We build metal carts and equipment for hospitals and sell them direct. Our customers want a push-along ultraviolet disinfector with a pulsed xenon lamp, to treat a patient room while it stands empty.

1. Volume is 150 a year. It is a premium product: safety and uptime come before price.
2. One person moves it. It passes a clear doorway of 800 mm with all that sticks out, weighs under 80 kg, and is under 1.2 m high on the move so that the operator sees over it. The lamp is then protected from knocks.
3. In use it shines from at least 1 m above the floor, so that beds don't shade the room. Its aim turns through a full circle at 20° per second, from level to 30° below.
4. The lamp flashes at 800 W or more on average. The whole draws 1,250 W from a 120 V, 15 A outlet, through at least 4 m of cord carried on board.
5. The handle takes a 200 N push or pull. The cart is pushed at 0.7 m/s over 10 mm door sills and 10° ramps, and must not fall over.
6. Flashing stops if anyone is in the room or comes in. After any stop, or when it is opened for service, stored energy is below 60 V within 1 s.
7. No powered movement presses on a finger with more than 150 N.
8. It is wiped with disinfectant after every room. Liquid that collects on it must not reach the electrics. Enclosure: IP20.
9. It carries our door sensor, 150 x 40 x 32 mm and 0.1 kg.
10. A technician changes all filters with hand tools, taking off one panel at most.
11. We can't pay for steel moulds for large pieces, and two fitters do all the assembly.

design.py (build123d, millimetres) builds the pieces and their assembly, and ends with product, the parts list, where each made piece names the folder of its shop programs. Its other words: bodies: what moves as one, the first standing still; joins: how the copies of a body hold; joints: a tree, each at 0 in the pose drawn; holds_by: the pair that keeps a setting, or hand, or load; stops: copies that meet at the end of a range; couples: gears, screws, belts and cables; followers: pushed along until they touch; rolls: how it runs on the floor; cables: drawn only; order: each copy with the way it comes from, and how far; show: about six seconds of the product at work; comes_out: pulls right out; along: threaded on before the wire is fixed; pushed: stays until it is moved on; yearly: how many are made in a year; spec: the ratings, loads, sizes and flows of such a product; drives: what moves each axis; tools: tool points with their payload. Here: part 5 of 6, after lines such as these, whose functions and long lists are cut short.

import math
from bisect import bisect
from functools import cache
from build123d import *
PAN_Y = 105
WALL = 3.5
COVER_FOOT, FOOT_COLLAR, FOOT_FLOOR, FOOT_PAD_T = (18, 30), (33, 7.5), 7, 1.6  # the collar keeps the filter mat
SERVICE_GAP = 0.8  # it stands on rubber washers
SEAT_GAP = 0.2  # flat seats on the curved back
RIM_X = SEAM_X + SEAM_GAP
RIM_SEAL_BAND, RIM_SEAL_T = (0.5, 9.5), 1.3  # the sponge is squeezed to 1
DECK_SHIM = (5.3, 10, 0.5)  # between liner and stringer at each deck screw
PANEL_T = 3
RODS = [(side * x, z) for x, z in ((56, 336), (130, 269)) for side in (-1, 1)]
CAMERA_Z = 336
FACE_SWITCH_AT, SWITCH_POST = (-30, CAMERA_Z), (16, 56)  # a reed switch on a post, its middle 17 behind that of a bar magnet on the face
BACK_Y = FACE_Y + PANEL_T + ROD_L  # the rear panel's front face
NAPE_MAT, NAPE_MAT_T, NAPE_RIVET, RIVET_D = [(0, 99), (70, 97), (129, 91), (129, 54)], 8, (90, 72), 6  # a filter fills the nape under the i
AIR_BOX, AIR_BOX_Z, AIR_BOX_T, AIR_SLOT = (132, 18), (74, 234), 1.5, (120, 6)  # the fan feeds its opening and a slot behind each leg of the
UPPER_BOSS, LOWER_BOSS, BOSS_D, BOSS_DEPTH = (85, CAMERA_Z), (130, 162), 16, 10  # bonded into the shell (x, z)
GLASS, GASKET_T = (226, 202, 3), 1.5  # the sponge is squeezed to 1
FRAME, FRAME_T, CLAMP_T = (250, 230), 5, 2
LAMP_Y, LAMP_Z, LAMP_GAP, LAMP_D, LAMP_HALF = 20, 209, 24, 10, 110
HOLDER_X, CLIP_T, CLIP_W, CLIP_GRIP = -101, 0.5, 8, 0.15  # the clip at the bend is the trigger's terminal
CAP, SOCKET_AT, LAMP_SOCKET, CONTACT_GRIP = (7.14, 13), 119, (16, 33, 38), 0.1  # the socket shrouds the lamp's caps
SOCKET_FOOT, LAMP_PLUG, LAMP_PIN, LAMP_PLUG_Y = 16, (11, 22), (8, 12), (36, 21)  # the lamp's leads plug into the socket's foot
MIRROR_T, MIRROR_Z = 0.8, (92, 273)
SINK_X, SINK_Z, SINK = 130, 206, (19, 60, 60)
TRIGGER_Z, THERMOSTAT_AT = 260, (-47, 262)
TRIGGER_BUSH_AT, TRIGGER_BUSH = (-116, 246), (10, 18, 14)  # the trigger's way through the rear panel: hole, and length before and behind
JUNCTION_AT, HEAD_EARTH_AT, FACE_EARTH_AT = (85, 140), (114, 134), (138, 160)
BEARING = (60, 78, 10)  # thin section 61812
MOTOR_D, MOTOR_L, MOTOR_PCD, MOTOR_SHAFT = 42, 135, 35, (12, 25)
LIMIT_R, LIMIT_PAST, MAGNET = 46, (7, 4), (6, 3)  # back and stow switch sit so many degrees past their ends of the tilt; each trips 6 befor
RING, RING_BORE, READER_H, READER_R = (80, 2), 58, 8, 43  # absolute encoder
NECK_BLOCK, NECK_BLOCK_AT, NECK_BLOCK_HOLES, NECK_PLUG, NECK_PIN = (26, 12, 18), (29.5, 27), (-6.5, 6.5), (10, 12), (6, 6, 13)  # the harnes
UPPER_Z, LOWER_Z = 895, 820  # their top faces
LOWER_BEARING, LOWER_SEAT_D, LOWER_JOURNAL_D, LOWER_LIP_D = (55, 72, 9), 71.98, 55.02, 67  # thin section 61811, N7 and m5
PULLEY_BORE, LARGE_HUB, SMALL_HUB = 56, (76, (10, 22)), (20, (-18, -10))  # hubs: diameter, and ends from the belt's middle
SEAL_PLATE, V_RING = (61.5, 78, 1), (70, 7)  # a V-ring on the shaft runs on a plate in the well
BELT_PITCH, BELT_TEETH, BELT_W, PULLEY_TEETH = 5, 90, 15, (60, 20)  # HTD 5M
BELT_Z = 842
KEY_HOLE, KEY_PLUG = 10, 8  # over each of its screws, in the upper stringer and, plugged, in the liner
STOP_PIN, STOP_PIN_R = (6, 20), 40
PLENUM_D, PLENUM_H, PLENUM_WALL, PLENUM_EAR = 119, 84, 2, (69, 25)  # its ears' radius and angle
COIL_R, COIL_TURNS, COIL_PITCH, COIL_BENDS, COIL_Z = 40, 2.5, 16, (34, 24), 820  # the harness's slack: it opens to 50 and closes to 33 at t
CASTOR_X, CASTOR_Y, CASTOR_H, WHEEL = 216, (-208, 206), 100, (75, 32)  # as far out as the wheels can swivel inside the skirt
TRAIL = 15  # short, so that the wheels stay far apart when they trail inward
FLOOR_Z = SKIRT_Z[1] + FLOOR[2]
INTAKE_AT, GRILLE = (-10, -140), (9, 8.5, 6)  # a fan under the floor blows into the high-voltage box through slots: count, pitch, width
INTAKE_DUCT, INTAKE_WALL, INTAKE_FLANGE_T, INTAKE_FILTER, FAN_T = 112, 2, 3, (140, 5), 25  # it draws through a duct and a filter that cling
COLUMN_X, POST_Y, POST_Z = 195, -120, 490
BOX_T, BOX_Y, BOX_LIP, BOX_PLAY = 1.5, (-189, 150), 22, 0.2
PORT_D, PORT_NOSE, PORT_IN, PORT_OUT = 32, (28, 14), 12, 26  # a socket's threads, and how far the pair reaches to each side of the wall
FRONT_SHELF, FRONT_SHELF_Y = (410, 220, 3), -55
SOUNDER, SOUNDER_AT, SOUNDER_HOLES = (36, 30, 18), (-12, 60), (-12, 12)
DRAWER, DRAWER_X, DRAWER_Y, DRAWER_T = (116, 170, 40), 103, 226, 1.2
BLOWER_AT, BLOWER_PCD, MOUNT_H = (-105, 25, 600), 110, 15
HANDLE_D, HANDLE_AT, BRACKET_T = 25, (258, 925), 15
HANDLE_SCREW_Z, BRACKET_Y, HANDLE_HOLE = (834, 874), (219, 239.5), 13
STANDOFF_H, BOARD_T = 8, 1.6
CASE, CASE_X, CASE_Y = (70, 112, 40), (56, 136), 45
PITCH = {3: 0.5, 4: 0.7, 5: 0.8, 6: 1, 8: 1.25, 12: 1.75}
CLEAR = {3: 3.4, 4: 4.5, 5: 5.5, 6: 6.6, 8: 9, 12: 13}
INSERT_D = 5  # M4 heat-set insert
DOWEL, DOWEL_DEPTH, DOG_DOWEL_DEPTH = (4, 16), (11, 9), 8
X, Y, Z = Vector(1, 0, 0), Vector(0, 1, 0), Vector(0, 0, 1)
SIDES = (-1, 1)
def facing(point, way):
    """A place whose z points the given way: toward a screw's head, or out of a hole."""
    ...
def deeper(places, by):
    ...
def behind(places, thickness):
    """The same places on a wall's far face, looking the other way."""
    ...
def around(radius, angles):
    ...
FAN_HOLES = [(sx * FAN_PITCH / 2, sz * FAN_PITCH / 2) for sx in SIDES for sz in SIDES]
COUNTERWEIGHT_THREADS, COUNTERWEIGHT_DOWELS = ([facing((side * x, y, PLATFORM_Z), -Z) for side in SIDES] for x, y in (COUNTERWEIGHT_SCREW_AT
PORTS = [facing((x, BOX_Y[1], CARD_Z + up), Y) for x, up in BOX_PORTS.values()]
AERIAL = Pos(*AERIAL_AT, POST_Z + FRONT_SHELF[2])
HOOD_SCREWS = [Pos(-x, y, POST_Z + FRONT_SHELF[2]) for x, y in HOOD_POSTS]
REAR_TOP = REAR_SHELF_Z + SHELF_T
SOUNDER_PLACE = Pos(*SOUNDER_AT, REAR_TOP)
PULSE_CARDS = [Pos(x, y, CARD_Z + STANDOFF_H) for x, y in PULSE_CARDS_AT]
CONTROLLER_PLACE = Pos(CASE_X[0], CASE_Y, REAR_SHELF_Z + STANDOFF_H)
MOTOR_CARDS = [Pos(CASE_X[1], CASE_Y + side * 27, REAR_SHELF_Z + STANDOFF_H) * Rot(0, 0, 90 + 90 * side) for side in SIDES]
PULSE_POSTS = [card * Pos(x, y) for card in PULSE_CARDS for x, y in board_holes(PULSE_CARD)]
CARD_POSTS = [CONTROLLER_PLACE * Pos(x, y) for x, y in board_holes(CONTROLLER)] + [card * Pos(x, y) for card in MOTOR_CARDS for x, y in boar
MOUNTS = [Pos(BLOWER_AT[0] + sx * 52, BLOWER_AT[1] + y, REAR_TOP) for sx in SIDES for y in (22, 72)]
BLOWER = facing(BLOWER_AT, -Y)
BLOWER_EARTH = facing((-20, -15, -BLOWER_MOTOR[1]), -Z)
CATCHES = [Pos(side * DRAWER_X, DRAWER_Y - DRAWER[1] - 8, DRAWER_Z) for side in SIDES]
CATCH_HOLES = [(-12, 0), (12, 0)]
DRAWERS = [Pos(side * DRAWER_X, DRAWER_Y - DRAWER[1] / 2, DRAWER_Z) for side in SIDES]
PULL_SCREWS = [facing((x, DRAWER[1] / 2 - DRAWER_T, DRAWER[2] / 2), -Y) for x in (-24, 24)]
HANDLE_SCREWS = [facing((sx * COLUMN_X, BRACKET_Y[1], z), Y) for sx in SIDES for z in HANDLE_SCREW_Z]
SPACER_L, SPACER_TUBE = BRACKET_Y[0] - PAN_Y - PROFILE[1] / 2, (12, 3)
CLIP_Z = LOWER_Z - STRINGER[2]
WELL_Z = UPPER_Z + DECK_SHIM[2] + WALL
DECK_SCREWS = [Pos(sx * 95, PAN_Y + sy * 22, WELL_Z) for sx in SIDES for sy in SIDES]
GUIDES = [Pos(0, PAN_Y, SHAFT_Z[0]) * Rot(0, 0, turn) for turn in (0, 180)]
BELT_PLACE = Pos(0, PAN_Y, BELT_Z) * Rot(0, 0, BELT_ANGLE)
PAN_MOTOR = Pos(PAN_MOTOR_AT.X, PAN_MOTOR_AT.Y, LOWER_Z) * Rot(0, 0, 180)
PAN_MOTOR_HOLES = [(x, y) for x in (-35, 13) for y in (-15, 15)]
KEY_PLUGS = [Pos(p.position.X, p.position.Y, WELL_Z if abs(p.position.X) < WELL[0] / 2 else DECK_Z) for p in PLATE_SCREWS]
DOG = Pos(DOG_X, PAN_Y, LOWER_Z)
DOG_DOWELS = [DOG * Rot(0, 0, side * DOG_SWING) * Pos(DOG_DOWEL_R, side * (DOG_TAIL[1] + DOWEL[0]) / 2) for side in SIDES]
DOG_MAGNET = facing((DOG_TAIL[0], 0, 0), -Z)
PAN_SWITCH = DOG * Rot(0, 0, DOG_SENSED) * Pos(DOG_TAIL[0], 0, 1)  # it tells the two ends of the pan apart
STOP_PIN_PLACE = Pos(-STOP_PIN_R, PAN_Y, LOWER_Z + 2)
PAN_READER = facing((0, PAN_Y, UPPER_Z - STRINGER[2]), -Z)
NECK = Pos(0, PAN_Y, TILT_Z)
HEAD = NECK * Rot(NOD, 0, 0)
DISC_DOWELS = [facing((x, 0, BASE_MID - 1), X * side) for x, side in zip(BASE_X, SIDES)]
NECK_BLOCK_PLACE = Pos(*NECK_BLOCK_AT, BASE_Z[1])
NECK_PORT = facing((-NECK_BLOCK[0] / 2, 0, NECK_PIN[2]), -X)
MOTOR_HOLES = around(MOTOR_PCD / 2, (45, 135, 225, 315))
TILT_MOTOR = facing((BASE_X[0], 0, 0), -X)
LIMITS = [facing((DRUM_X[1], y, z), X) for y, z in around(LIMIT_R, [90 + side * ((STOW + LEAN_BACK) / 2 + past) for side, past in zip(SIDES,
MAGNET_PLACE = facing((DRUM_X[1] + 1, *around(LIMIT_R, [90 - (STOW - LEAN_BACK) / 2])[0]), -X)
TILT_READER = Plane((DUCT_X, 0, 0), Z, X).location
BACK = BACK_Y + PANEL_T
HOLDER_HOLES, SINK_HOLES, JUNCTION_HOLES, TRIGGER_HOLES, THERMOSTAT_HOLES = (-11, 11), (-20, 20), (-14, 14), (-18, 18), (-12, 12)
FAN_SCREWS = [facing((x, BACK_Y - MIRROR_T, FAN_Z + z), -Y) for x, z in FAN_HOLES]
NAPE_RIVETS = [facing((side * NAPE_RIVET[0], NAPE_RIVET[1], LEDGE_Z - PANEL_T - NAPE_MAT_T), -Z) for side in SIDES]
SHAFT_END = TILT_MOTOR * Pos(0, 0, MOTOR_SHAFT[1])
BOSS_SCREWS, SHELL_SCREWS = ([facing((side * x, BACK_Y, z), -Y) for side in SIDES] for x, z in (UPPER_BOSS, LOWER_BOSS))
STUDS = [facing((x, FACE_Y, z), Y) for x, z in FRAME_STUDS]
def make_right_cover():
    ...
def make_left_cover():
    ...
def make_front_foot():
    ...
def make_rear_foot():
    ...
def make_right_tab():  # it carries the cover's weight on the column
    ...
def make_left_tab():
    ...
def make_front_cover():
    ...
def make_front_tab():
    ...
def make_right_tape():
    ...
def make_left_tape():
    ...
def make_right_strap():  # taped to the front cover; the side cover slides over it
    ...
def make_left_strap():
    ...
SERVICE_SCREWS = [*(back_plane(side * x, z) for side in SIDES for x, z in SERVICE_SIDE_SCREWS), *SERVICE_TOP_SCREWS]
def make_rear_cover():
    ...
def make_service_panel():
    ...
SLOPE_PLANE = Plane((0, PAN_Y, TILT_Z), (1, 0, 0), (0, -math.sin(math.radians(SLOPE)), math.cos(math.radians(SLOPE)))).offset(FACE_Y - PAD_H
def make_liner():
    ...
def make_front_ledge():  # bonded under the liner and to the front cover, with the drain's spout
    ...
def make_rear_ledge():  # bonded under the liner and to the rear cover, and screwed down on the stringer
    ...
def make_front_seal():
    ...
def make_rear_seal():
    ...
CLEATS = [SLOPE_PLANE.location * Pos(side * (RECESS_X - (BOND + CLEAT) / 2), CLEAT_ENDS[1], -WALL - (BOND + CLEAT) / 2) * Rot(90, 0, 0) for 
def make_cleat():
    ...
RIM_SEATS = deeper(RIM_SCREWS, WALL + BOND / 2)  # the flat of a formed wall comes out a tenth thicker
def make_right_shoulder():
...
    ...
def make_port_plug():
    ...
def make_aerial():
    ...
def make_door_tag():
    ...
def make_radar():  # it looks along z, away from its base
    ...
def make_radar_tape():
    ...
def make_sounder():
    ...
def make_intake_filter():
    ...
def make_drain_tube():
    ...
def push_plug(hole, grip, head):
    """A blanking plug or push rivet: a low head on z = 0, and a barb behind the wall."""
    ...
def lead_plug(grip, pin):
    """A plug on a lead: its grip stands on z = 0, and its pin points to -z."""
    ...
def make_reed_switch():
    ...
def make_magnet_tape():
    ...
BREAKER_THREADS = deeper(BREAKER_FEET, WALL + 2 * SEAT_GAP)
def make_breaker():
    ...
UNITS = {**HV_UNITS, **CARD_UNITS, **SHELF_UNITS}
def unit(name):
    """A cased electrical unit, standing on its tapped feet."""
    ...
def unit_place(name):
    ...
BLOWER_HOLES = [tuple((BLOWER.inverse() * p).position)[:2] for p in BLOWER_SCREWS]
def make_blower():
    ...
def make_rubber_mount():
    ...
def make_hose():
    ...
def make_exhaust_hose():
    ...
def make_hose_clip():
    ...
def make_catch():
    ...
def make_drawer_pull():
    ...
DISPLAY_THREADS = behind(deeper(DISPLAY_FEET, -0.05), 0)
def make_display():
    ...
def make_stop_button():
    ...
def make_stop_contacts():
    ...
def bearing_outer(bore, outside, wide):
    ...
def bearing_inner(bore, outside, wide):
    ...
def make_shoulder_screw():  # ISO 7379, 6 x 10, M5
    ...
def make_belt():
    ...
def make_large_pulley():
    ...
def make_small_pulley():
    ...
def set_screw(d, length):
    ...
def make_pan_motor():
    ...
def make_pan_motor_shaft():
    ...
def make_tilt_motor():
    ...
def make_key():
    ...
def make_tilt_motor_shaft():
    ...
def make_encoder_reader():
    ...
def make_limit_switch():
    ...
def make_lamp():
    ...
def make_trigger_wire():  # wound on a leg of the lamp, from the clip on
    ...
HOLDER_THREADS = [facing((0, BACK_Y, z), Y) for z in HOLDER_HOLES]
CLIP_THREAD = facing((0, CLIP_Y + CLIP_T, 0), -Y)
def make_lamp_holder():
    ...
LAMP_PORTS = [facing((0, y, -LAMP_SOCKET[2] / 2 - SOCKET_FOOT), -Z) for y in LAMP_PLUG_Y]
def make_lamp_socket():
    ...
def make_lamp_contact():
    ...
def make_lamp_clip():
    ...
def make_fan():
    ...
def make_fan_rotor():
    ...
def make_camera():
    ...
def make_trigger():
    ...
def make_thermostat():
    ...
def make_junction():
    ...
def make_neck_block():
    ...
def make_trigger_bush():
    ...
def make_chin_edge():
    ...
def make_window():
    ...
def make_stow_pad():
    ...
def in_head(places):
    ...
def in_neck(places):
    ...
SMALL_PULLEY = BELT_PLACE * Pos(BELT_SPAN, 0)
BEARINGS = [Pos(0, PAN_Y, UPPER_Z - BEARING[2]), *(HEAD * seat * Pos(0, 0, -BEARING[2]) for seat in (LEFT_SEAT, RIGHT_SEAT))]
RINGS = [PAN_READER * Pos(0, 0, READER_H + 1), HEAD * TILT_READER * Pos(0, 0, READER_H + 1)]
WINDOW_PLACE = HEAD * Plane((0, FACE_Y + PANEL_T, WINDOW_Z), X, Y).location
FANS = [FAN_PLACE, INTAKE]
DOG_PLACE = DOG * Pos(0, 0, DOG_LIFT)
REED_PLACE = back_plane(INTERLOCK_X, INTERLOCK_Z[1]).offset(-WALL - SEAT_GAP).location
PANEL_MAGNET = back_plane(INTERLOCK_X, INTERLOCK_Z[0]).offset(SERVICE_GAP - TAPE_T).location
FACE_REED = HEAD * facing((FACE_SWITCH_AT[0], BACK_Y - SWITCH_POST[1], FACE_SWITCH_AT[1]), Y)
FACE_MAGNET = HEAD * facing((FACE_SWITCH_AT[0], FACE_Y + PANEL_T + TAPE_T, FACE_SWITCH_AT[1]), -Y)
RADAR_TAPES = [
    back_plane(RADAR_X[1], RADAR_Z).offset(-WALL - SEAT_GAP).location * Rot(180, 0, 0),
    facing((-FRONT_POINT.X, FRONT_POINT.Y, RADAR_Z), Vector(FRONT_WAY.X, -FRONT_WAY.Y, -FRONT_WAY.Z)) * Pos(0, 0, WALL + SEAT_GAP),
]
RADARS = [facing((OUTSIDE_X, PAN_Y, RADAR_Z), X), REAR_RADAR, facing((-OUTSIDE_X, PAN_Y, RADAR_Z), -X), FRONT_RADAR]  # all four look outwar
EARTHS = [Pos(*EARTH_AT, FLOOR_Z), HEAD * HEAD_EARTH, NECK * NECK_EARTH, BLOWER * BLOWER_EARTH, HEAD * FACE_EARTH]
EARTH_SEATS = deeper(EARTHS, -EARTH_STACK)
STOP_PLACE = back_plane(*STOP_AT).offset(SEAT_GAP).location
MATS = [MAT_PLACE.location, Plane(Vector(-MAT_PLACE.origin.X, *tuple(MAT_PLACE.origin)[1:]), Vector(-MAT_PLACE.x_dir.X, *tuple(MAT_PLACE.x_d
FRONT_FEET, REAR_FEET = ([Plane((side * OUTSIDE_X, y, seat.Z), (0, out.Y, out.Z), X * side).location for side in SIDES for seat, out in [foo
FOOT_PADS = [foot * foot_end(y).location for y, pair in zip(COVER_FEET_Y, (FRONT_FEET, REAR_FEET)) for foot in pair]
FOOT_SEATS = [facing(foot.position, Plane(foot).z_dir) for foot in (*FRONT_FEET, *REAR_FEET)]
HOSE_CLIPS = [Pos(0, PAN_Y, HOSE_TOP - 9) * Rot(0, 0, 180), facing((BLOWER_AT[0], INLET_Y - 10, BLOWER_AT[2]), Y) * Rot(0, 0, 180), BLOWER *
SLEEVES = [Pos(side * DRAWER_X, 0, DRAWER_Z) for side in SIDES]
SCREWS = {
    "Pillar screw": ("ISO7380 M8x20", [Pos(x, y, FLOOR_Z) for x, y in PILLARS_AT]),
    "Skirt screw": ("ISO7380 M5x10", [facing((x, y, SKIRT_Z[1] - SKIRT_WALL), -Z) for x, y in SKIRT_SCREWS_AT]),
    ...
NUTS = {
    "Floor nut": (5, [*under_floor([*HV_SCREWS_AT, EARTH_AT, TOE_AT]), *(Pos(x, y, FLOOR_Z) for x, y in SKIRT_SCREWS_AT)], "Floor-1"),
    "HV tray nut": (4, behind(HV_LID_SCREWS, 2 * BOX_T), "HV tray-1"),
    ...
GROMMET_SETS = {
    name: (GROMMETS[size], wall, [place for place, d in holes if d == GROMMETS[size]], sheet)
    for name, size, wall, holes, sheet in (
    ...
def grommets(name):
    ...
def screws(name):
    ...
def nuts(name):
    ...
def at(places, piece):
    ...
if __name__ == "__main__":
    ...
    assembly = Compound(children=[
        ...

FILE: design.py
        EARTHS[-1] * Pos(0, 0, -PANEL_T) * rod(5, 0, 12),  # Earth stud-1
        EARTH_SEATS[-1] * hex_nut(5, 8, 4.7),  # Earth stud nut-1
        Pos() * make_intake_duct(),  # Intake duct-1
        Pos(*INTAKE_AT, CASTOR_H) * make_intake_filter(),  # Intake filter-1
        *at([Pos(side * COLUMN_X, PAN_Y, FLOOR_Z) for side in SIDES], make_column()),  # Column
        *at([Pos(side * COLUMN_X, POST_Y, FLOOR_Z) for side in SIDES], make_post()),  # Post
        Pos() * make_hv_tray(),  # HV tray-1
        Pos() * make_hv_lid(),  # HV lid-1
        Pos() * make_card_tray(),  # Card tray-1
        Pos() * make_card_lid(),  # Card lid-1
        unit_place("transformer") * unit("transformer"),  # Transformer-1
        unit_place("charger") * unit("charger"),  # Charger-1
        unit_place("capacitor") * unit("capacitor"),  # Capacitor-1
        unit_place("choke") * unit("choke"),  # Choke-1
        unit_place("dump relay") * unit("dump relay"),  # Dump relay-1
        unit_place("bleed resistor") * unit("bleed resistor"),  # Bleed resistor-1
        unit_place("simmer supply") * unit("simmer supply"),  # Simmer supply-1
        unit_place("mains filter") * unit("mains filter"),  # Mains filter-1
        unit_place("contactor") * unit("contactor"),  # Contactor-1
        unit_place("drive relay") * unit("drive relay"),  # Drive relay-1

        unit_place("terminal block") * unit("terminal block"),  # Terminal block-1
        unit_place("24 V supply") * unit("24 V supply"),  # Supply 24V-1
        unit_place("12 V supply") * unit("12 V supply"),  # Supply 12V-1
        unit_place("5 V supply") * unit("5 V supply"),  # Supply 5V-1
        unit_place("router") * unit("router"),  # Router-1
        AERIAL * make_aerial(),  # Aerial-1
        behind([AERIAL], FRONT_SHELF[2])[0] * hex_nut(6, 10, 5.2),  # Aerial nut-1
        *at(PORTS[:-2], make_port_socket()),  # Box socket
        *at(PORTS[:-2], make_port_plug()),  # Box plug
        *at(PORTS[-2:], make_port_socket()),  # Flash socket
        *at(PORTS[-2:], make_port_plug()),  # Flash plug
        *at(behind(PORTS, BOX_T), hex_nut(PORT_D, 36, 5)),  # Socket nut
        *at(PULSE_CARDS, make_pulse_card()),  # Pulse card
        *at(deeper(PULSE_POSTS, STANDOFF_H), ring(3, 4.2, 0, STANDOFF_H)),  # Pulse card standoff
        Pos() * make_front_shelf(),  # Front shelf-1
        Pos() * make_rear_shelf(),  # Rear shelf-1
        CONTROLLER_PLACE * make_controller(),  # Controller-1
        *at(MOTOR_CARDS, make_motor_card()),  # Motor card
        *at(deeper(CARD_POSTS, STANDOFF_H), ring(3, 4.2, 0, STANDOFF_H)),  # Card standoff
        *at([Pos(x, CASE_Y, REAR_TOP) for x in CASE_X], make_card_case()),  # Card case
        SOUNDER_PLACE * make_sounder(),  # Sounder-1
        *at(RADARS, make_radar()),  # Presence sensor
        *at(RADAR_TAPES, make_radar_tape()),  # Sensor tape
        *at(MOUNTS, make_rubber_mount()),  # Rubber mount
        Pos() * make_blower_bracket(),  # Blower bracket-1
        BLOWER * make_blower(),  # Blower-1
        Pos() * make_hose(),  # Hose-1
        Pos() * make_exhaust_hose(),  # Exhaust hose-1
        Pos() * make_exhaust_hood(),  # Exhaust hood-1
        *at(deeper(HOOD_SCREWS, FRONT_SHELF[2]), ring(4, INSERT_D, -8, 0)),  # Hood insert
        *at(HOSE_CLIPS, make_hose_clip()),  # Hose clip
        Pos() * make_drawer_shelf(),  # Drawer shelf-1
        *at(SLEEVES, make_drawer_sleeve()),  # Drawer sleeve
        *at(CATCHES, make_catch()),  # Catch
        *at(DRAWERS, make_drawer()),  # Drawer
        *at(DRAWERS, make_drawer_pull()),  # Drawer pull
        DRAWERS[0] * Pos(0, -25, DRAWER_T) * make_door_tag(),  # Door tag-1
        Pos() * make_upper_stringer(),  # Upper stringer-1
        Pos() * make_lower_stringer(),  # Lower stringer-1
        *at(BEARINGS, bearing_outer(*BEARING)),  # Bearing outer
        *at(BEARINGS, bearing_inner(*BEARING)),  # Bearing inner
        Pos(0, PAN_Y, CLIP_Z) * bearing_outer(*LOWER_BEARING),  # Lower bearing outer-1
        Pos(0, PAN_Y, CLIP_Z) * bearing_inner(*LOWER_BEARING),  # Lower bearing inner-1
        Pos(0, PAN_Y) * make_pan_shaft(),  # Pan shaft-1
        Pos(0, PAN_Y, CLIP_Z) * make_circlip(),  # Circlip-1
        BELT_PLACE * make_large_pulley(),  # Large pulley-1
        *at([BELT_PLACE * p for p in pulley_screws(*LARGE_HUB)], set_screw(5, 12)),  # Large set screw
        STOP_PIN_PLACE * rod(STOP_PIN[0], 0, STOP_PIN[1]),  # Stop pin-1
        DOG_PLACE * make_stop_dog(),  # Stop dog-1
        DOG * ring(6.4, 12, 0, 1.6),  # Dog washer-1
        DOG * make_shoulder_screw(),  # Dog screw-1
        *at(GUIDES, make_harness_guide()),  # Harness guide
        SMALL_PULLEY * make_small_pulley(),  # Small pulley-1
        *at([SMALL_PULLEY * p for k, seat in enumerate(pulley_screws(*SMALL_HUB)) for p in deeper([seat], 1 - k)], set_screw(4, 6)),  # Small set screw
        BELT_PLACE * Pos(0, 0, -BELT_W / 2) * make_belt(),  # Belt-1
        Pos() * make_motor_plate(),  # Motor plate-1
        PAN_MOTOR * make_pan_motor(),  # Pan motor-1
        SMALL_PULLEY * Pos(0, 0, LOWER_Z - BELT_Z) * make_pan_motor_shaft(),  # Pan motor shaft-1
        *at(RINGS, ring(RING_BORE, RING[0], 0, RING[1])),  # Encoder ring
        *at([PAN_READER, HEAD * TILT_READER], make_encoder_reader()),  # Encoder reader
        Pos(0, PAN_Y, CLIP_Z) * make_plenum(),  # Plenum-1
        Pos(0, PAN_Y + COIL_R, CLIP_Z - PLENUM_H + (PLENUM_WALL - GLAND[2]) / 2) * make_cable_gland(),  # Cable gland-1
        Pos() * make_front_cover(),  # Front cover-1
        Pos() * make_right_cover(),  # Right cover-1
        Pos() * make_left_cover(),  # Left cover-1
        Pos() * make_rear_cover(),  # Rear cover-1
        Pos() * make_right_strap(),  # Right strap-1
        Pos() * make_left_strap(),  # Left strap-1
        Pos() * make_right_tape(),  # Right tape-1
        Pos() * make_left_tape(),  # Left tape-1
        Pos() * make_right_shoulder(),  # Right shoulder-1
        Pos() * make_left_shoulder(),  # Left shoulder-1
        Pos() * bead(1, -1),  # Right front bead-1
        Pos() * bead(-1, -1),  # Left front bead-1
        Pos() * bead(1, 1),  # Right rear bead-1
        Pos() * bead(-1, 1),  # Left rear bead-1
        Pos() * make_liner(),  # Liner-1
        *at(deeper(DECK_SCREWS, WALL), ring(*DECK_SHIM[:2], -DECK_SHIM[2], 0)),  # Deck shim
        *at(KEY_PLUGS, push_plug(KEY_PLUG, WALL, KEY_PLUG + 4)),  # Key plug
        *at(CLEATS, make_cleat()),  # Cleat
        Pos() * make_front_ledge(),  # Front ledge-1
        Pos() * make_rear_ledge(),  # Rear ledge-1
        Pos() * make_front_seal(),  # Front seal-1
        Pos() * make_rear_seal(),  # Rear seal-1
        Pos() * make_drain_tube(),  # Drain tube-1
        Pos() * make_right_rim(),  # Right rim-1
        Pos() * make_left_rim(),  # Left rim-1
        Pos() * rim_bed(1),  # Right rim bed-1
        Pos() * rim_bed(-1),  # Left rim bed-1
        *at([Pos(side * (RIM_X - RIM_SEAL_T / 2), 0) for side in SIDES], make_rim_seal()),  # Rim seal
        *at(RIM_SEATS, ring(4, INSERT_D, -8, 0)),  # Rim insert
        Pos() * make_front_tab(),  # Front tab-1
        Pos() * make_right_tab(),  # Right tab-1
        Pos() * make_left_tab(),  # Left tab-1
        *at(FRONT_FEET, make_front_foot()),  # Front foot
        *at(REAR_FEET, make_rear_foot()),  # Rear foot
        *at(FOOT_PADS, ring(9, COVER_FOOT[1], 0, FOOT_PAD_T)),  # Foot pad
        *at(deeper(FOOT_SEATS, 1.8), slot_nut(4)),  # Side slot nut
        Pos() * make_service_panel(),  # Service panel-1
        *at([plane.location for plane in SERVICE_SCREWS], ring(4, INSERT_D, -3, 0)),  # Service insert
        *at([plane.location for plane in SERVICE_SCREWS], ring(CLEAR[4], 9, 0, SERVICE_GAP)),  # Service washer
        *at(MATS, make_filter_mat()),  # Filter mat
        Pos(0, PAN_Y, WELL_Z) * make_seal_plate(),  # Seal plate-1
        Pos(0, PAN_Y, WELL_Z + SEAL_PLATE[2]) * make_wiper(),  # Wiper-1
        *at([SLOPE_PLANE.location * Pos(side * 95, -345) for side in SIDES], make_stow_pad()),  # Stow pad
        Pos() * make_display(),  # Display-1
        STOP_PLACE * make_stop_button(),  # Stop button-1
        STOP_PLACE * Pos(0, 0, -WALL - SEAT_GAP) * make_stop_contacts(),  # Stop contacts-1
        Pos() * make_breaker(),  # Breaker-1
        *at([REED_PLACE, FACE_REED], make_reed_switch()),  # Panel switch
        *at([PANEL_MAGNET, FACE_MAGNET], make_reed_switch()),  # Panel magnet
        *at([PANEL_MAGNET, FACE_MAGNET], make_magnet_tape()),  # Magnet tape
        Pos(0, *HANDLE_AT) * make_handle_bar(),  # Handle bar-1
        *at([Pos(side * COLUMN_X, 0) for side in SIDES], make_handle_bracket()),  # Handle bracket
        *at(deeper(HANDLE_SCREWS, BRACKET_Y[1] - BRACKET_Y[0] + SPACER_L), make_handle_spacer()),  # Handle spacer
        *at(deeper(HANDLE_SCREWS, BRACKET_Y[1] - BRACKET_Y[0] + SPACER_L + 1.8), slot_nut(5)),  # Slot nut
        NECK * make_tilt_base(),  # Tilt base-1
        NECK * make_motor_disc(),  # Motor disc-1
        NECK * make_duct_disc(),  # Duct disc-1
        NECK * make_drum_rib(),  # Drum rib-1
        NECK * NECK_BLOCK_PLACE * make_neck_block(),  # Neck block-1
        NECK * NECK_BLOCK_PLACE * NECK_PORT * lead_plug(NECK_PLUG, NECK_PIN),  # Neck plug-1
        *at([*in_neck(deeper(DISC_DOWELS, 9)), *deeper(DOG_DOWELS, DOG_DOWEL_DEPTH), *deeper(COUNTERWEIGHT_DOWELS, DOWEL_DEPTH[0])], rod(DOWEL[0], 0, DOWEL[1])),  # Dowel
        NECK * TILT_MOTOR * make_tilt_motor(),  # Tilt motor-1
        HEAD * TILT_MOTOR * make_tilt_motor_shaft(),  # Tilt motor shaft-1
        HEAD * TILT_MOTOR * make_key(),  # Key-1
        *at([*in_neck(LIMITS), PAN_SWITCH], make_limit_switch()),  # Limit switch
        NECK * make_front_skin(),  # Front skin-1
        NECK * make_rear_skin(),  # Rear skin-1
        HEAD * make_left_cheek(),  # Left cheek-1
        HEAD * make_right_cheek(),  # Right cheek-1
        HEAD * make_cheek_cover(),  # Cheek cover-1
        HEAD * make_drive_hub(),  # Drive hub-1
        HEAD * SHAFT_END * ring(5.3, 15, 0, 1.2),  # Hub washer-1
        *at(deeper([HEAD * MAGNET_PLACE, DOG_PLACE * DOG_MAGNET], MAGNET[1]), rod(MAGNET[0], 0, MAGNET[1])),  # Magnet
        HEAD * make_rear_panel(),  # Rear panel-1
        HEAD * make_chin_baffle(),  # Chin baffle-1
        HEAD * make_chin_edge(),  # Chin edge-1
        HEAD * make_air_box(),  # Air box-1
        *at(in_head(behind(FAN_SCREWS, MIRROR_T + PANEL_T)), ring(4.3, 8, 0, AIR_BOX[1])),  # Fan spacer
        HEAD * make_nape_filter(),  # Nape filter-1
        *at(in_head(NAPE_RIVETS), push_plug(RIVET_D, NAPE_MAT_T + PANEL_T, 14)),  # Nape rivet
        HEAD * facing((TRIGGER_BUSH_AT[0], BACK, TRIGGER_BUSH_AT[1]), Y) * make_trigger_bush(),  # Trigger bush-1
        *at([HEAD * Pos(SOCKET_AT, 0, LAMP_Z) * port for port in LAMP_PORTS], lead_plug(LAMP_PLUG, LAMP_PIN)),  # Lamp plug
        *at(in_head([facing((x, BACK_Y, z), -Y) for x, z in RODS]), make_spacer_rod()),  # Spacer rod
        HEAD * make_reflector(),  # Reflector-1
        HEAD * Pos(HOLDER_X, 0, LAMP_Z) * make_lamp_holder(),  # Lamp holder-1
        HEAD * Pos(HOLDER_X, 0, LAMP_Z) * make_lamp_clip(),  # Lamp clip-1
        HEAD * Pos(SOCKET_AT, 0, LAMP_Z) * make_lamp_socket(),  # Lamp socket-1
        *at([HEAD * Pos(SOCKET_AT - 1, 0, LAMP_Z + side * LAMP_GAP / 2) for side in SIDES], make_lamp_contact()),  # Lamp contact
        HEAD * Pos(0, LAMP_Y, LAMP_Z) * make_lamp(),  # Lamp-1
        *at(in_head([facing((HOLDER_X + CLIP_W / 2, LAMP_Y, LAMP_Z + side * LAMP_GAP / 2), X) for side in SIDES]), make_trigger_wire()),  # Trigger wire
        *at(in_head([Plane((side * SINK_X, BACK_Y, SINK_Z), X * side, -Y).location for side in SIDES]), make_heat_sink()),  # Heat sink
        *at(FANS, make_fan()),  # Fan
        *at(FANS, make_fan_rotor()),  # Fan rotor
        HEAD * facing((0, BACK_Y, CAMERA_Z), -Y) * make_camera(),  # Camera-1
        HEAD * facing((FACE_SWITCH_AT[0], BACK_Y, FACE_SWITCH_AT[1]), -Y) * make_switch_post(),  # Switch post-1
        HEAD * facing((0, BACK, TRIGGER_Z), Y) * make_trigger(),  # Trigger transformer-1
        HEAD * facing((THERMOSTAT_AT[0], BACK, THERMOSTAT_AT[1]), Y) * make_thermostat(),  # Thermostat-1
        HEAD * facing((JUNCTION_AT[0], BACK, JUNCTION_AT[1]), Y) * make_junction(),  # Junction block-1
        HEAD * make_face_panel(),  # Face panel-1
        *at(in_head(STUDS), rod(3, 0, 15)),  # Window stud
        *at([WINDOW_PLACE * Pos(0, 0, z) for z in (1 - GASKET_T, FRAME_T - 1)], make_window_gasket()),  # Window gasket
        WINDOW_PLACE * Pos(0, 0, 1) * make_window(),  # Window-1
        WINDOW_PLACE * make_window_spacer(),  # Window spacer-1
        WINDOW_PLACE * Pos(0, 0, FRAME_T) * make_window_clamp(),  # Window clamp-1
        *at(in_head(deeper(STUDS, -PANEL_T - FRAME_T - CLAMP_T)), hex_nut(3, 5.5, 2.4)),  # Window nut
        HEAD * make_head_shell(),  # Head shell-1
        HEAD * make_right_jaw(),  # Right jaw-1
        HEAD * make_left_jaw(),  # Left jaw-1
        *at(in_head(boss_places(UPPER_BOSS)), make_upper_boss()),  # Upper boss
        *at(in_head(boss_places(LOWER_BOSS)), make_lower_boss()),  # Lower boss
        *at(in_head(deeper(SHELL_SCREWS, PANEL_T)), ring(4, INSERT_D, -8, 0)),  # Shell insert
        *at(in_head(deeper(BOSS_SCREWS, PANEL_T)), ring(4, INSERT_D, -8, 0)),  # Boss insert
        *grommets("Floor grommet"),  # Floor grommet
        *grommets("HV grommet"),  # HV grommet
        *grommets("Cord grommet"),  # Cord grommet
        *grommets("Harness grommet"),  # Harness grommet
        *grommets("Large grommet"),  # Large grommet
        *grommets("Head grommet"),  # Head grommet
        *grommets("Small grommet"),  # Small grommet
        *screws("Pillar screw"),  # Pillar screw
        *screws("Skirt screw"),  # Skirt screw
        *screws("Intake screw"),  # Intake screw
        *screws("Duct screw"),  # Duct screw
        *screws("Toe screw"),  # Toe screw
        *screws("Foot screw"),  # Foot screw
        *screws("Reel screw"),  # Reel screw
        *screws("Counterweight screw"),  # Counterweight screw
        *screws("Earth screw"),  # Earth screw
        *screws("Transformer screw"),  # Transformer screw
        *screws("HV unit screw"),  # HV unit screw
        *screws("HV box screw"),  # HV box screw
        *screws("HV lid screw"),  # HV lid screw
        *screws("Card unit screw"),  # Card unit screw
        *screws("Breaker screw"),  # Breaker screw
        *screws("Pulse card screw"),  # Pulse card screw
        *screws("Card lid screw"),  # Card lid screw
        *screws("Card box screw"),  # Card box screw
        *screws("Shelf unit screw"),  # Shelf unit screw
        *screws("Hood screw"),  # Hood screw
        *screws("Post screw"),  # Post screw
        *screws("Card screw"),  # Card screw
        *screws("Case screw"),  # Case screw
        *screws("Mount screw"),  # Mount screw
        *screws("Bracket screw"),  # Bracket screw
        *screws("Blower screw"),  # Blower screw
        *screws("Blower earth screw"),  # Blower earth screw
        *screws("Sounder screw"),  # Sounder screw
        *screws("Rear shelf screw"),  # Rear shelf screw
        *screws("Sleeve screw"),  # Sleeve screw
        *screws("Catch screw"),  # Catch screw
        *screws("Drawer shelf screw"),  # Drawer shelf screw
        *screws("Pull screw"),  # Pull screw
        *screws("Stringer screw"),  # Stringer screw
        *screws("Pan motor screw"),  # Pan motor screw
        *screws("Motor plate screw"),  # Motor plate screw
        *screws("Plenum screw"),  # Plenum screw
        *screws("Pan reader screw"),  # Pan reader screw
        *screws("Deck screw"),  # Deck screw
        *screws("Tab screw"),  # Tab screw
        *screws("Ledge screw"),  # Ledge screw
        *screws("Rim screw"),  # Rim screw
        *screws("Guide screw"),  # Guide screw
        *screws("Side screw"),  # Side screw
        *screws("Service screw"),  # Service screw
        *screws("Display screw"),  # Display screw
        *screws("Handle screw"),  # Handle screw
        *screws("Bar screw"),  # Bar screw
        *screws("Shaft screw"),  # Shaft screw
        *screws("Motor disc screw"),  # Motor disc screw
        *screws("Duct disc screw"),  # Duct disc screw
        *screws("Neck earth screw"),  # Neck earth screw
        *screws("Neck block screw"),  # Neck block screw
        *screws("Rib screw"),  # Rib screw
        *screws("Tilt motor screw"),  # Tilt motor screw
        *screws("Skin screw"),  # Skin screw
        *screws("Hub screw"),  # Hub screw
        *screws("Tilt reader screw"),  # Tilt reader screw
        *screws("Cover screw"),  # Cover screw
        *screws("Fitting screw"),  # Fitting screw
        *screws("Baffle screw"),  # Baffle screw
        *screws("Hub end screw"),  # Hub end screw
        *screws("Junction screw"),  # Junction screw
        *screws("Head earth screw"),  # Head earth screw
        *screws("Fan screw"),  # Fan screw
        *screws("Reflector screw"),  # Reflector screw
        *screws("Clip screw"),  # Clip screw
        *screws("Cheek screw"),  # Cheek screw
        *screws("Face screw"),  # Face screw
        *screws("Shell screw"),  # Shell screw
        *screws("Boss screw"),  # Boss screw
        *nuts("Floor nut"),  # Floor nut
        *nuts("HV tray nut"),  # HV tray nut
        *nuts("Card tray nut"),  # Card tray nut
        *nuts("Card lid nut"),  # Card lid nut
        *nuts("Rear shelf nut"),  # Rear shelf nut
        *nuts("Case nut"),  # Case nut
        *nuts("Drawer shelf nut"),  # Drawer shelf nut
        *nuts("Sleeve nut"),  # Sleeve nut
        *nuts("Earth nut"),  # Earth nut
        *nuts("Baffle nut"),  # Baffle nut
    ])


def copies(name, count=None):
    return [f"{name}-{k + 1}" for k in range(count or len({**SCREWS, **NUTS}[name][1]))]


def put(names, way, travel=40):
    """A step of the order. way: the side that the pieces come from, or a list of moves from their place outward."""
    moves = {"path": [list(move) for move in way]} if isinstance(way, list) else {"from": list(way), "travel": travel}
    return {"put": [names] if isinstance(names, str) else names, **moves}


def axis_of(place):
    return tuple(round(v, 6) for v in Plane(place).z_dir)


def put_each(names, places, travel):
    """Steps that bring pieces in along their own axes, those that point one way together."""
    ways = dict.fromkeys(axis_of(place) for place in places)
    return [put([name for name, place in zip(names, places) if axis_of(place) == way], way, travel) for way in ways]


def screw_in(name):
    return put_each(copies(name), SCREWS[name][1], int(SCREWS[name][0].split("x")[1]) + 2)


def press_in(name):
    return put_each(copies(name), NUTS[name][1], 3)


def grommet_copies(name):
    return copies(name, len(GROMMET_SETS[name][2]))


def push_in(name):
    return put_each(grommet_copies(name), GROMMET_SETS[name][2], 8)


def group(name, way, travel, *steps):
    return [{"group": name, "steps": [s for step in steps for s in (step if isinstance(step, list) else [step])]}, put("@" + name, way, travel)]


def start(*names):
    return {"put": list(names)}


def made(name, material, finish):
    return {name: {"folder": name.lower().replace(" ", "_"), "material": material, "finish": finish}}


def bought(what, finish, grams, material="steel", **more):
    return {"bought": what, "finish": finish, "material": material, "grams": grams, **more}

def threads(places, d, depth, male=False, pitch=None):
    return [{"male": male, "d": d, "pitch": pitch or PITCH[d], "from": list(p.position), "to": list((p * Pos(0, 0, -depth)).position)} for p in places]


def feet(holes, d=4, depth=12):
    return threads([facing((x, y, 0), -Z) for x, y in holes], d, depth)


def head_point(*p):
    return list((HEAD * Pos(*p)).position)


HEAD_Y, HEAD_Z = (Vector(head_point(*way)) - HEAD.position for way in (Y, Z))
WHITE, NAVY, ORANGE = "#f4f4f7", "#14284b", "#f2581f"
SHEET, PLATE, COVER = "aluminium 5052-H32", "aluminium 6061-T6", "ABS V0"
UNIT_NAMES = {
    "transformer": ("Transformer", "toroidal isolating transformer 120 V 1500 VA, with inrush limiter and thermal fuse", "black plastic", 10500),
    "charger": ("Charger", "capacitor charging supply 120 V in, 3 kV 1200 J/s, power factor corrected to 0.98", "aluminium", 3200),
    "capacitor": ("Capacitor", "pulse capacitor 6.8 uF 4 kV 25 A rms, with a built-in 2 MOhm bleeder", "white plastic", 750),
    "choke": ("Choke", "pulse choke 33 uH 1 kA peak, 25 A rms", "copper", 200),
    "dump relay": ("Dump relay", "high-voltage relay 5 kV, normally closed, 24 V coil", "black plastic", 110),
    "bleed resistor": ("Bleed resistor", "aluminium-clad resistor 10 kOhm 100 W 4.5 kV", "gold", 120),
    "simmer supply": ("Simmer supply", "flash lamp simmer and switch module 24 V 40 W, for 4 kV pulses", "aluminium", 600),
    "mains filter": ("Mains filter", "mains filter 250 V 16 A", "nickel", 300),
    "contactor": ("Contactor", "safety contactor 4 pole 20 A, 24 V coil", "grey plastic", 330),
    "drive relay": ("Drive relay", "safety relay with guided contacts, 2 pole 6 A, 24 V coil", "grey plastic", 70),
    "terminal block": ("Terminal block", "fused terminal block 8 way 20 A", "grey plastic", 110),
    "24 V supply": ("Supply 24V", "enclosed power supply 120 V to 24 V 6.5 A", "aluminium", 420),
    "12 V supply": ("Supply 12V", "enclosed power supply 120 V to 12 V 3 A", "aluminium", 260),
    "5 V supply": ("Supply 5V", "enclosed power supply 120 V to 5 V 5 A", "aluminium", 250),
    "router": ("Router", "wireless router with serial port, 12 V 6 W, UART at 3.3 V", "black plastic", 260),
}
CASTOR = f"swivel castor 75 x 32 polyurethane, offset {TRAIL}, stem M12 x 25, 60 kg"
BRAKE_CASTOR = f"swivel castor 75 x 32 polyurethane, offset {TRAIL}, with total lock by a long push-push pedal, stem M12 x 25, 60 kg"
CASTOR_COPIES = [[f"{kind} {part}-{k}" for part in ("head", "fork", "wheel")] for kind in ("Castor", "Brake castor") for k in (1, 2)]
SMALL_BEARING = "thin section bearing 55 x 72 x 9, radial, sealed, C3, 9 kN"
THIN_BEARING = "thin section bearing 60 x 78 x 10, radial, sealed, C3, 11.4 kN"
PAN_GEARMOTOR = "geared DC motor with worm stage, 24 V 1.2 A, 10 rpm, 3.5 N m, 8 x 27 shaft with flat"
TILT_GEARMOTOR = "planetary gear motor 42 mm, 353:1, 24 V 0.8 A, 3.4 rpm, 15 N m, with a power-off brake of 0.025 N m"
SOCKET_UNIT = "ceramic lamp socket with spring contacts for two 7.14 mm caps, and two shrouded plug-in terminals, 6 kV 25 A"
FAN = "fan 92 x 25 with brushless motor, 24 V 3 W, M4 inserts"
STOP = "stop switch with a flat red latching head, for a 22 mm hole, 2 NC, 24 V 3 A"
CONNECTORS = [("Box", "12 way, 250 V 16 A, earth first, each pair coded by a key", "black plastic"), ("Flash", "2 shrouded poles, 5 kV 25 A, each pair coded by a key", "red plastic")]
BEADS = [f"{side} {end} bead" for end in ("front", "rear") for side in ("Right", "Left")]

PIECES = {
    **made("Floor", SHEET, "aluminium"),
    **made("Platform", "mild steel S235", "zinc steel"),
    **made("Skirt", COVER, NAVY + " plastic"),
    **{k: v for name in ("Pillar", "Upper stringer", "Lower stringer", "Tilt base", "Motor disc", "Duct disc", "Drum rib", "Handle spacer", "Switch post") for k, v in made(name, PLATE, "aluminium").items()},
    **{k: v for name in ("Column", "Post") for k, v in made(name, "aluminium 6063-T6", "aluminium").items()},
    **{k: v for name in ("HV tray", "HV lid", "Card tray", "Card lid", "Front shelf", "Rear shelf", "Drawer shelf", "Drawer sleeve", "Blower bracket", "Rear panel", "Air box", "Window spacer", "Window clamp") for k, v in made(name, SHEET, "aluminium").items()},
    **{k: v for name in ("Front cover", "Right cover", "Left cover", "Rear cover", "Right strap", "Left strap", "Right shoulder", "Left shoulder", "Liner", "Service panel") for k, v in made(name, COVER, WHITE + " plastic").items()},
    **{k: v for name in ("Front skin", "Rear skin", "Cheek cover", "Chin baffle") for k, v in made(name, SHEET, NAVY + " paint").items()},
    **{k: v for name in ("Pan shaft", "Left cheek", "Right cheek") for k, v in made(name, PLATE, NAVY + " paint").items()},
    **{k: v for name in ("Handle bar", "Handle bracket") for k, v in made(name, PLATE, WHITE + " paint").items()},
    **{k: v for name in ("Controller", "Motor card", "Pulse card") for k, v in made(name, "FR4", "green plastic").items()},
    **made("Card case", "ABS V0", "grey plastic"),
    **made("Plenum", "ABS", "grey plastic"),
    **made("Drawer", "steel DC01", WHITE + " paint"),
    **made("Motor plate", "mild steel S235", "zinc steel"),
    **made("Drive hub", "steel C45", NAVY + " paint"),
    **made("Spacer rod", "stainless steel 303", "stainless steel"),
    **made("Reflector", "aluminium 1050-H14", "polished aluminium"),
    **made("Heat sink", "aluminium 6063-T6", "black anodised aluminium"),
    **made("Face panel", SHEET, ORANGE + " paint"),
    **made("Head shell", "PC-ABS V0", ORANGE + " paint"),
    **made("Right jaw", "PA12", ORANGE + " paint"),
    **made("Left jaw", "PA12", ORANGE + " paint"),
    **made("Window gasket", "foam", "black rubber"),  # silicone sponge
    **made("Cable gland", "foam", "black rubber"),
    **made("Front foot", "ABS", "black plastic"),
    **made("Rear foot", "ABS", "black plastic"),
    **made("Filter mat", "foam", "black rubber"),
    **made("Nape filter", "foam", "black rubber"),
    **made("Seal plate", "stainless steel 304", "stainless steel"),
    **{k: v for name in ("Front ledge", "Rear ledge", "Right rim", "Left rim") for k, v in made(name, "PA12", "grey plastic").items()},
    **{k: v for name in ("Front tab", "Right tab", "Left tab", "Upper boss", "Lower boss", "Exhaust hood", "Intake duct", "Cleat") for k, v in made(name, "ABS", "black plastic").items()},
    **made("Harness guide", "PA12", "grey plastic"),
    **made("Stop dog", PLATE, "aluminium"),
    **made("Counterweight", "mild steel S235", "zinc steel"),
    **{name: bought(what, finish, grams, threads=feet(UNITS[key][3], 6 if key == "transformer" else 4)) for key, (name, what, finish, grams) in UNIT_NAMES.items()},
    **{name: {"bought": size} for name, (size, _) in SCREWS.items()},
    **{name: {"bought": f"CLINCH M{d}"} for name, (d, _, _) in NUTS.items()},
    **{name: bought(f"rubber grommet for a {hole} mm hole in {wall} mm sheet", "black rubber", round(hole * (wall + 4) / 170, 1), "rubber") for name, (hole, wall, _, _) in GROMMET_SETS.items()},
    "Skin screw": {"bought": SCREWS["Skin screw"][0], "finish": "blackened steel"},
    "Face screw": {"bought": SCREWS["Face screw"][0], "finish": "stainless steel"},
    "Rim screw": {"bought": SCREWS["Rim screw"][0], "finish": WHITE + " paint"},
    "Castor head": bought(CASTOR, "zinc steel", 69, threads=threads([Pos(0, 0, 25)], 12, 25, male=True)),
    "Castor fork": bought(CASTOR, "blackened steel", 135),
    "Castor wheel": bought(CASTOR, "black rubber", 125, "polyurethane"),
    "Brake castor head": bought(BRAKE_CASTOR, "zinc steel", 69, threads=threads([Pos(0, 0, 25)], 12, 25, male=True)),
    "Brake castor fork": bought(BRAKE_CASTOR, "blackened steel", 210),
    "Brake castor wheel": bought(BRAKE_CASTOR, "black rubber", 125, "polyurethane"),
    "Cord reel": bought("spring cord reel with slip ring, thermal cut-out and 5 m of 3 x 14 AWG, 125 V 15 A", "black plastic", 1500, "ABS", threads=feet(around(80, (30, 150, 270)), 5, 12)),
    "Mains plug": bought("hospital-grade rewirable mains plug NEMA 5-15P, 125 V 15 A", "grey plastic", 45, "PVC"),
    "Breaker": bought("panel-mounted rocker circuit breaker switch 2 pole 15 A", "black plastic", 150, "PA6", threads=threads(BREAKER_THREADS, 4, 9)),
    "Panel switch": bought("self-adhesive reed switch, closing at 2 mT, 24 V 1 A", "black plastic", 4, "ABS"),
    "Panel magnet": bought("cased bar magnet for a reed switch, NdFeB 6 x 19, its poles at its ends", "black plastic", 6, "ABS"),
    "Presence sensor": bought("self-adhesive 24 GHz radar presence sensor, 120 degrees wide and 70 high, 0.2 to 6 m, 12 V 0.5 W, with a 24 V 1 A contact that is shut while nobody is there", "black plastic", 15, "ABS"),
    "Sensor tape": bought("double-sided acrylic foam tape, 5 x 0.8, 120 long", "grey rubber", 0.3, "foam"),
    "Sounder": bought("piezo sounder 24 V 10 mA, 95 dB", "black plastic", 14, "ABS", threads=feet([(x, 0) for x in SOUNDER_HOLES], 4, 9)),
    "Intake filter": bought("washable fan filter 140 x 140, foam in a frame of magnet strip", "black plastic", 45, "ferrite magnet"),
    "Drain tube": bought("PVC hose 10 x 14", "grey rubber", 55, "PVC", flexible=True),
    "Key plug": bought("rubber blanking plug for an 8 mm hole in 3.5 mm sheet", WHITE + " plastic", 0.5, "rubber"),
    "Deck shim": bought("shim washer 5.3 x 10 x 0.5", "stainless steel", 0.2, "stainless steel"),
    "Nape rivet": bought("push rivet for a 6 mm hole, grip 11, head 14", "black plastic", 0.6, "TPU"),
    "Wiper": bought("V-ring shaft seal V-60A, EPDM", "black rubber", 5, "rubber EPDM"),
    "Rim seal": bought("self-adhesive EPDM sponge tape, 9 x 1.3, 700 long", "grey rubber", 2, "foam"),
    "Chin edge": bought("self-adhesive miniature safety edge 80 x 8 x 3, opening at 5 N, 24 V 10 mA", ORANGE + " plastic", 2.5, "TPE"),
    "Fan spacer": bought("aluminium spacer 4.3 x 8 x 18", "aluminium", 1.7, "aluminium"),
    "Trigger bush": bought("ceramic feed-through for a 10 mm hole, 15 kV impulse", "white plastic", 9, "ceramic"),
    "Lamp plug": bought("shrouded single-pole high-voltage plug, 6 kV 25 A", "red plastic", 6, "PA6"),
    "Neck block": bought("keyed plug-in junction block, 4 sockets, 24 V 2 A", "green plastic", 8, "PA6", threads=feet([(x, 0) for x in NECK_BLOCK_HOLES], 4, 9)),
    "Neck plug": bought("keyed miniature plug, 10 way, 24 V 2 A", "black plastic", 2, "PA6"),
    "Aerial": bought("whip aerial 915 MHz, stud M6, with a U.FL lead", "black plastic", 12, "TPE", threads=threads([Pos()], 6, 10, male=True)),
    "Aerial nut": {"bought": "ISO4032 M6"},
    "Door tag": bought("wireless door tag with infrared motion and vibration sensors, own cell, 915 MHz, reporting five times a second", "white plastic", 85, "ABS"),
    **{f"{name} socket": bought(f"circular panel socket M32, {kind}", finish, 26, "PA6", threads=threads([Pos()], PORT_D, PORT_IN, True, 1.5) + threads([Pos(0, 0, PORT_NOSE[1])], PORT_NOSE[0], 12, True, 1.5)) for name, kind, finish in CONNECTORS},
    **{f"{name} plug": bought(f"circular cable connector with coupling nut M28, {kind}", finish, 22, "PA6", threads=threads([Pos(0, 0, PORT_NOSE[1])], PORT_NOSE[0], 11, False, 1.5)) for name, kind, finish in CONNECTORS},
    "Socket nut": bought("lock nut M32 x 1.5", "black plastic", 3, "PA6", threads=threads([Pos(0, 0, 5)], PORT_D, 5, False, 1.5)),
    "Earth tag": bought("ring terminal M5, 14 AWG", "brass", 0.5, "brass"),
    "Earth washer": bought("serrated lock washer DIN 6798 A 5.3", "zinc steel", 0.3, "spring steel"),
    "Earth stud": {"bought": "STUD M5x12", "finish": ORANGE + " paint"},  # pressed in before the face is coated, its thread and seat masked
    "Earth stud nut": {"bought": "ISO4032 M5"},
    "Pulse card standoff": {"bought": "STANDOFF M3x8"},
    "Card standoff": {"bought": "STANDOFF M3x8"},
    "Rubber mount": bought("rubber buffer 15 x 15, M4 tapped at both ends", "black rubber", 8, threads=threads([facing((0, 0, 0), -Z), Pos(0, 0, MOUNT_H)], 4, 6.8)),
    "Blower": bought("bypass vacuum blower 130 mm with tangential outlet, 120 V 150 W, with thermal cut-out", "zinc steel", 1400, threads=feet(BLOWER_HOLES, 4, 10) + threads([BLOWER_EARTH], 5, 9)),
    "Hose": bought("silicone hose 32 x 38, wire reinforced", "#b5482a rubber", 190, "silicone", flexible=True),
    "Exhaust hose": bought("silicone hose 32 x 38, wire reinforced", "#b5482a rubber", 55, "silicone", flexible=True),
    "Hose clip": bought("worm-drive hose clip 25 to 40 x 9", "stainless steel", 16),
    "Catch": bought("magnetic catch 40 x 16, 40 N", "white plastic", 14, "ABS", threads=feet(CATCH_HOLES, 3, 8)),
    "Drawer pull": bought("bow handle 48 mm, M3", "aluminium", 8, "aluminium", threads=threads(deeper(PULL_SCREWS, DRAWER_T), 3, 7)),
    "Bearing outer": bought(THIN_BEARING, "ground steel", 60, "bearing steel"),
    "Bearing inner": bought(THIN_BEARING, "ground steel", 43, "bearing steel"),
    "Lower bearing outer": bought(SMALL_BEARING, "ground steel", 48, "bearing steel"),
    "Lower bearing inner": bought(SMALL_BEARING, "ground steel", 34, "bearing steel"),
    "Stop pin": {"bought": "ISO2338 6x20"},
    "Dog washer": {"bought": "NYLON M6"},
    "Dog screw": bought("shoulder screw 6 x 10, M5, ISO 7379, 12.9", "blackened steel", 5.9, "alloy steel 12.9", threads=threads([Pos(0, 0, -2.4)], 5, 7.1, male=True)),
    "Circlip": bought("shaft circlip DIN 471 55 x 2, groove 52 x 2.15", "blackened steel", 11, "spring steel", flexible=True),
    "Large pulley": bought("timing pulley HTD 5M, 60 teeth, 15 mm belt, bore 56, with a 6 mm dowel hole", "aluminium", 300, "aluminium", threads=threads(pulley_screws(*LARGE_HUB), 5, 10)),
    "Small pulley": bought("timing pulley HTD 5M, 20 teeth, 15 mm belt, bore 8", "aluminium", 42, "aluminium", threads=threads(pulley_screws(*SMALL_HUB), 4, 6)),
    "Large set screw": {"bought": "ISO4026 M5x12"},
    "Small set screw": {"bought": "ISO4026 M4x6"},
    "Belt": bought("timing belt round-tooth 5 mm, 15 wide, endless, 450 long, 90 teeth", "black rubber", 23, "rubber", flexible=True),
    "Pan motor": bought(PAN_GEARMOTOR, "zinc alloy", 390, threads=threads([Pos(x, y) for x, y in PAN_MOTOR_HOLES], 4, 6)),
    "Pan motor shaft": bought(PAN_GEARMOTOR, "steel", 22),
    "Tilt motor": bought(TILT_GEARMOTOR, "nickel", 900, threads=threads([Pos(x, y) for x, y in MOTOR_HOLES], 4, 9)),
    "Tilt motor shaft": bought(TILT_GEARMOTOR, "steel", 42, threads=threads([Pos(0, 0, MOTOR_SHAFT[1])], 5, 12.5)),
    "Hub washer": bought("large washer DIN 9021 5.3 x 15 x 1.2", "zinc steel", 1.5),
    "Key": bought("parallel key DIN 6885 A 4 x 4 x 16", "steel", 2),
    "Dowel": {"bought": "ISO2338 4x16"},
    "Encoder ring": bought("magnetic ring 58 x 80 x 2 for an absolute encoder", "blackened steel", 30),
    "Encoder reader": bought("absolute magnetic encoder read head, 5 V, PWM output", "black plastic", 6, "PBT"),
    "Limit switch": bought("Hall switch M5 x 24, unipolar, operating at 10 mT, 5 to 24 V", "brass", 5, "brass", threads=threads([Pos()], 5, 24, male=True, pitch=0.5)),
    "Magnet": {"bought": "MAGNET 6x3"},
    "Service insert": {"bought": "INSERT M4x3"},
    "Service washer": bought("rubber washer 4.5 x 9 x 0.8", "black rubber", 0.1, "rubber"),
    **{f"{side} tape": bought("double-sided acrylic foam tape, 12 x 0.8, 450 long", "grey rubber", 3, "foam") for side in ("Right", "Left")},
    **{name: bought("polyurethane adhesive, laid as a bead", "grey rubber", 2, "rubber") for name in BEADS},
    **{f"{end} seal": bought("polyurethane sealant, laid as a bead", WHITE + " plastic", 6, "rubber") for end in ("Front", "Rear")},
    "Foot pad": bought("structural polyurethane adhesive, laid as a bed", "grey rubber", 1.2, "rubber"),
    **{f"{side} rim bed": bought("structural polyurethane adhesive, laid as a bed", "grey rubber", 9, "rubber") for side in ("Right", "Left")},
    "Magnet tape": bought("double-sided acrylic foam tape, 14 x 0.8, 23 long", "grey rubber", 0.2, "foam"),
    **{name: {"bought": "INSERT M4x8"} for name in ("Shell insert", "Boss insert", "Hood insert", "Rim insert")},
    "Stow pad": bought("self-adhesive rubber bumper 14 x 6", WHITE + " plastic", 1, "rubber"),
    "Display": bought("panel display 3.5 inch, 5 V 1 W, I2C at 3.3 V", "black plastic", 110, "ABS", threads=threads(DISPLAY_THREADS, 3, 6)),
    "Stop button": bought(STOP, "red plastic", 30, "PA6", threads=threads([Pos(0, 0, -2)], 22, 14, male=True, pitch=1.5)),
    "Stop contacts": bought(STOP, "black plastic", 30, "PA6", threads=threads([Pos()], 22, 13, pitch=1.5)),
    **{name: bought(f"slot nut M{d} with spring ball, for a 6 mm slot", "zinc steel", 3, threads=threads([Pos(0, 0, 1.2)], d, 4.8)) for name, d in (("Slot nut", 5), ("Side slot nut", 4))},
    "Lamp": bought("U-shaped xenon flash lamp, ozone-free quartz 8 mm bore, 3 kV 30 J at 30 Hz", "dark grey glass", 45, "glass"),
    "Lamp holder": bought("ceramic stand-off insulator 38 x 19 x 10, 15 kV impulse", "white plastic", 19, "ceramic", threads=threads(HOLDER_THREADS, 4, 10) + threads([CLIP_THREAD], 3, 8)),
    "Lamp socket": bought(SOCKET_UNIT, "white plastic", 43, "ceramic", threads=threads(HOLDER_THREADS, 4, 10)),
    "Lamp contact": bought(SOCKET_UNIT, "nickel", 1, "phosphor bronze", flexible=True),
    "Trigger wire": bought("nickel wire 0.6 mm", "nickel", 0.7, "nickel", flexible=True),
    "Lamp clip": bought("twin spring clip for 10 mm lamp tubes, nickel alloy X-750, to 600 C", "nickel", 2.5, "nickel alloy", flexible=True),
    "Fan": bought(FAN, "black plastic", 70, "PBT", threads=feet(FAN_HOLES) + threads([Pos(x, y, FAN_T) for x, y in FAN_HOLES], 4, 12)),
    "Fan rotor": bought(FAN, "black plastic", 30, "PBT"),
    "Camera": bought("wireless bullet camera 16 mm, 12 V 1 W", "black paint", 30, "aluminium", threads=feet([(0, 0)], 4, 9)),
    "Trigger transformer": bought("potted trigger transformer with driver, 24 V in, 15 kV out", "black plastic", 90, "epoxy", threads=feet([(x, 0) for x in TRIGGER_HOLES], 4, 9)),
    "Thermostat": bought("potted bimetal thermostat, opens at 90 C, 24 V 3 A", "black plastic", 16, "epoxy", threads=feet([(x, 0) for x in THERMOSTAT_HOLES], 4, 9)),
    "Junction block": bought("keyed plug-in junction block, 7 sockets", "green plastic", 25, "PA6", threads=feet([(0, z) for z in JUNCTION_HOLES], 4, 9)),
    "Window": bought("fused quartz window 226 x 202 x 3", "clear", 301, "glass"),
    "Window stud": {"bought": "STUD M3x15", "finish": ORANGE + " paint"},  # pressed in before the face is coated
    "Window nut": {"bought": "ISO4032 M3"},
}


def unit_copies(units):
    return [UNIT_NAMES[key][0] + "-1" for key in units]


def bearing(k):
    return [f"Bearing outer-{k}", f"Bearing inner-{k}"]


def flat(*steps):
    return [s for step in steps for s in (step if isinstance(step, list) else [step])]


def side_cover(k):
    """The left cover (0) or the right one (1), built up on the bench and slid on from its side."""
    name, way, inserts = ("Left", "Right")[k], X * SIDES[k], slice(3 * k, 3 * k + 3)
    return group(name.lower() + " cover", way, 130, start(name + " cover-1"), put_each(copies("Service insert", 8)[inserts], [p.location for p in SERVICE_SCREWS[inserts]], 6),
                 put(name + " tab-1", -way, 10), put(copies("Foot pad", 4)[k::2], -way, 10), put(COVER_FEET[k::2], -way, 10), put(f"Filter mat-{2 - k}", -way, 60),
                 put(name + " rim bed-1", -way, 25), put(name + " rim-1", -way, 25), put(copies("Rim insert", 8)[4 * k:4 * k + 4], -way, 10), put(f"Rim seal-{k + 1}", -way, 15))


def earth_stack(k):
    """An earth tag between its two washers."""
    return [put(name, axis_of(EARTHS[k - 1]), 12) for name in (f"Earth washer-{k}", f"Earth tag-{k}", f"Earth washer-{k + len(EARTHS)}")]


COVER_FEET = copies("Front foot", 2) + copies("Rear foot", 2)
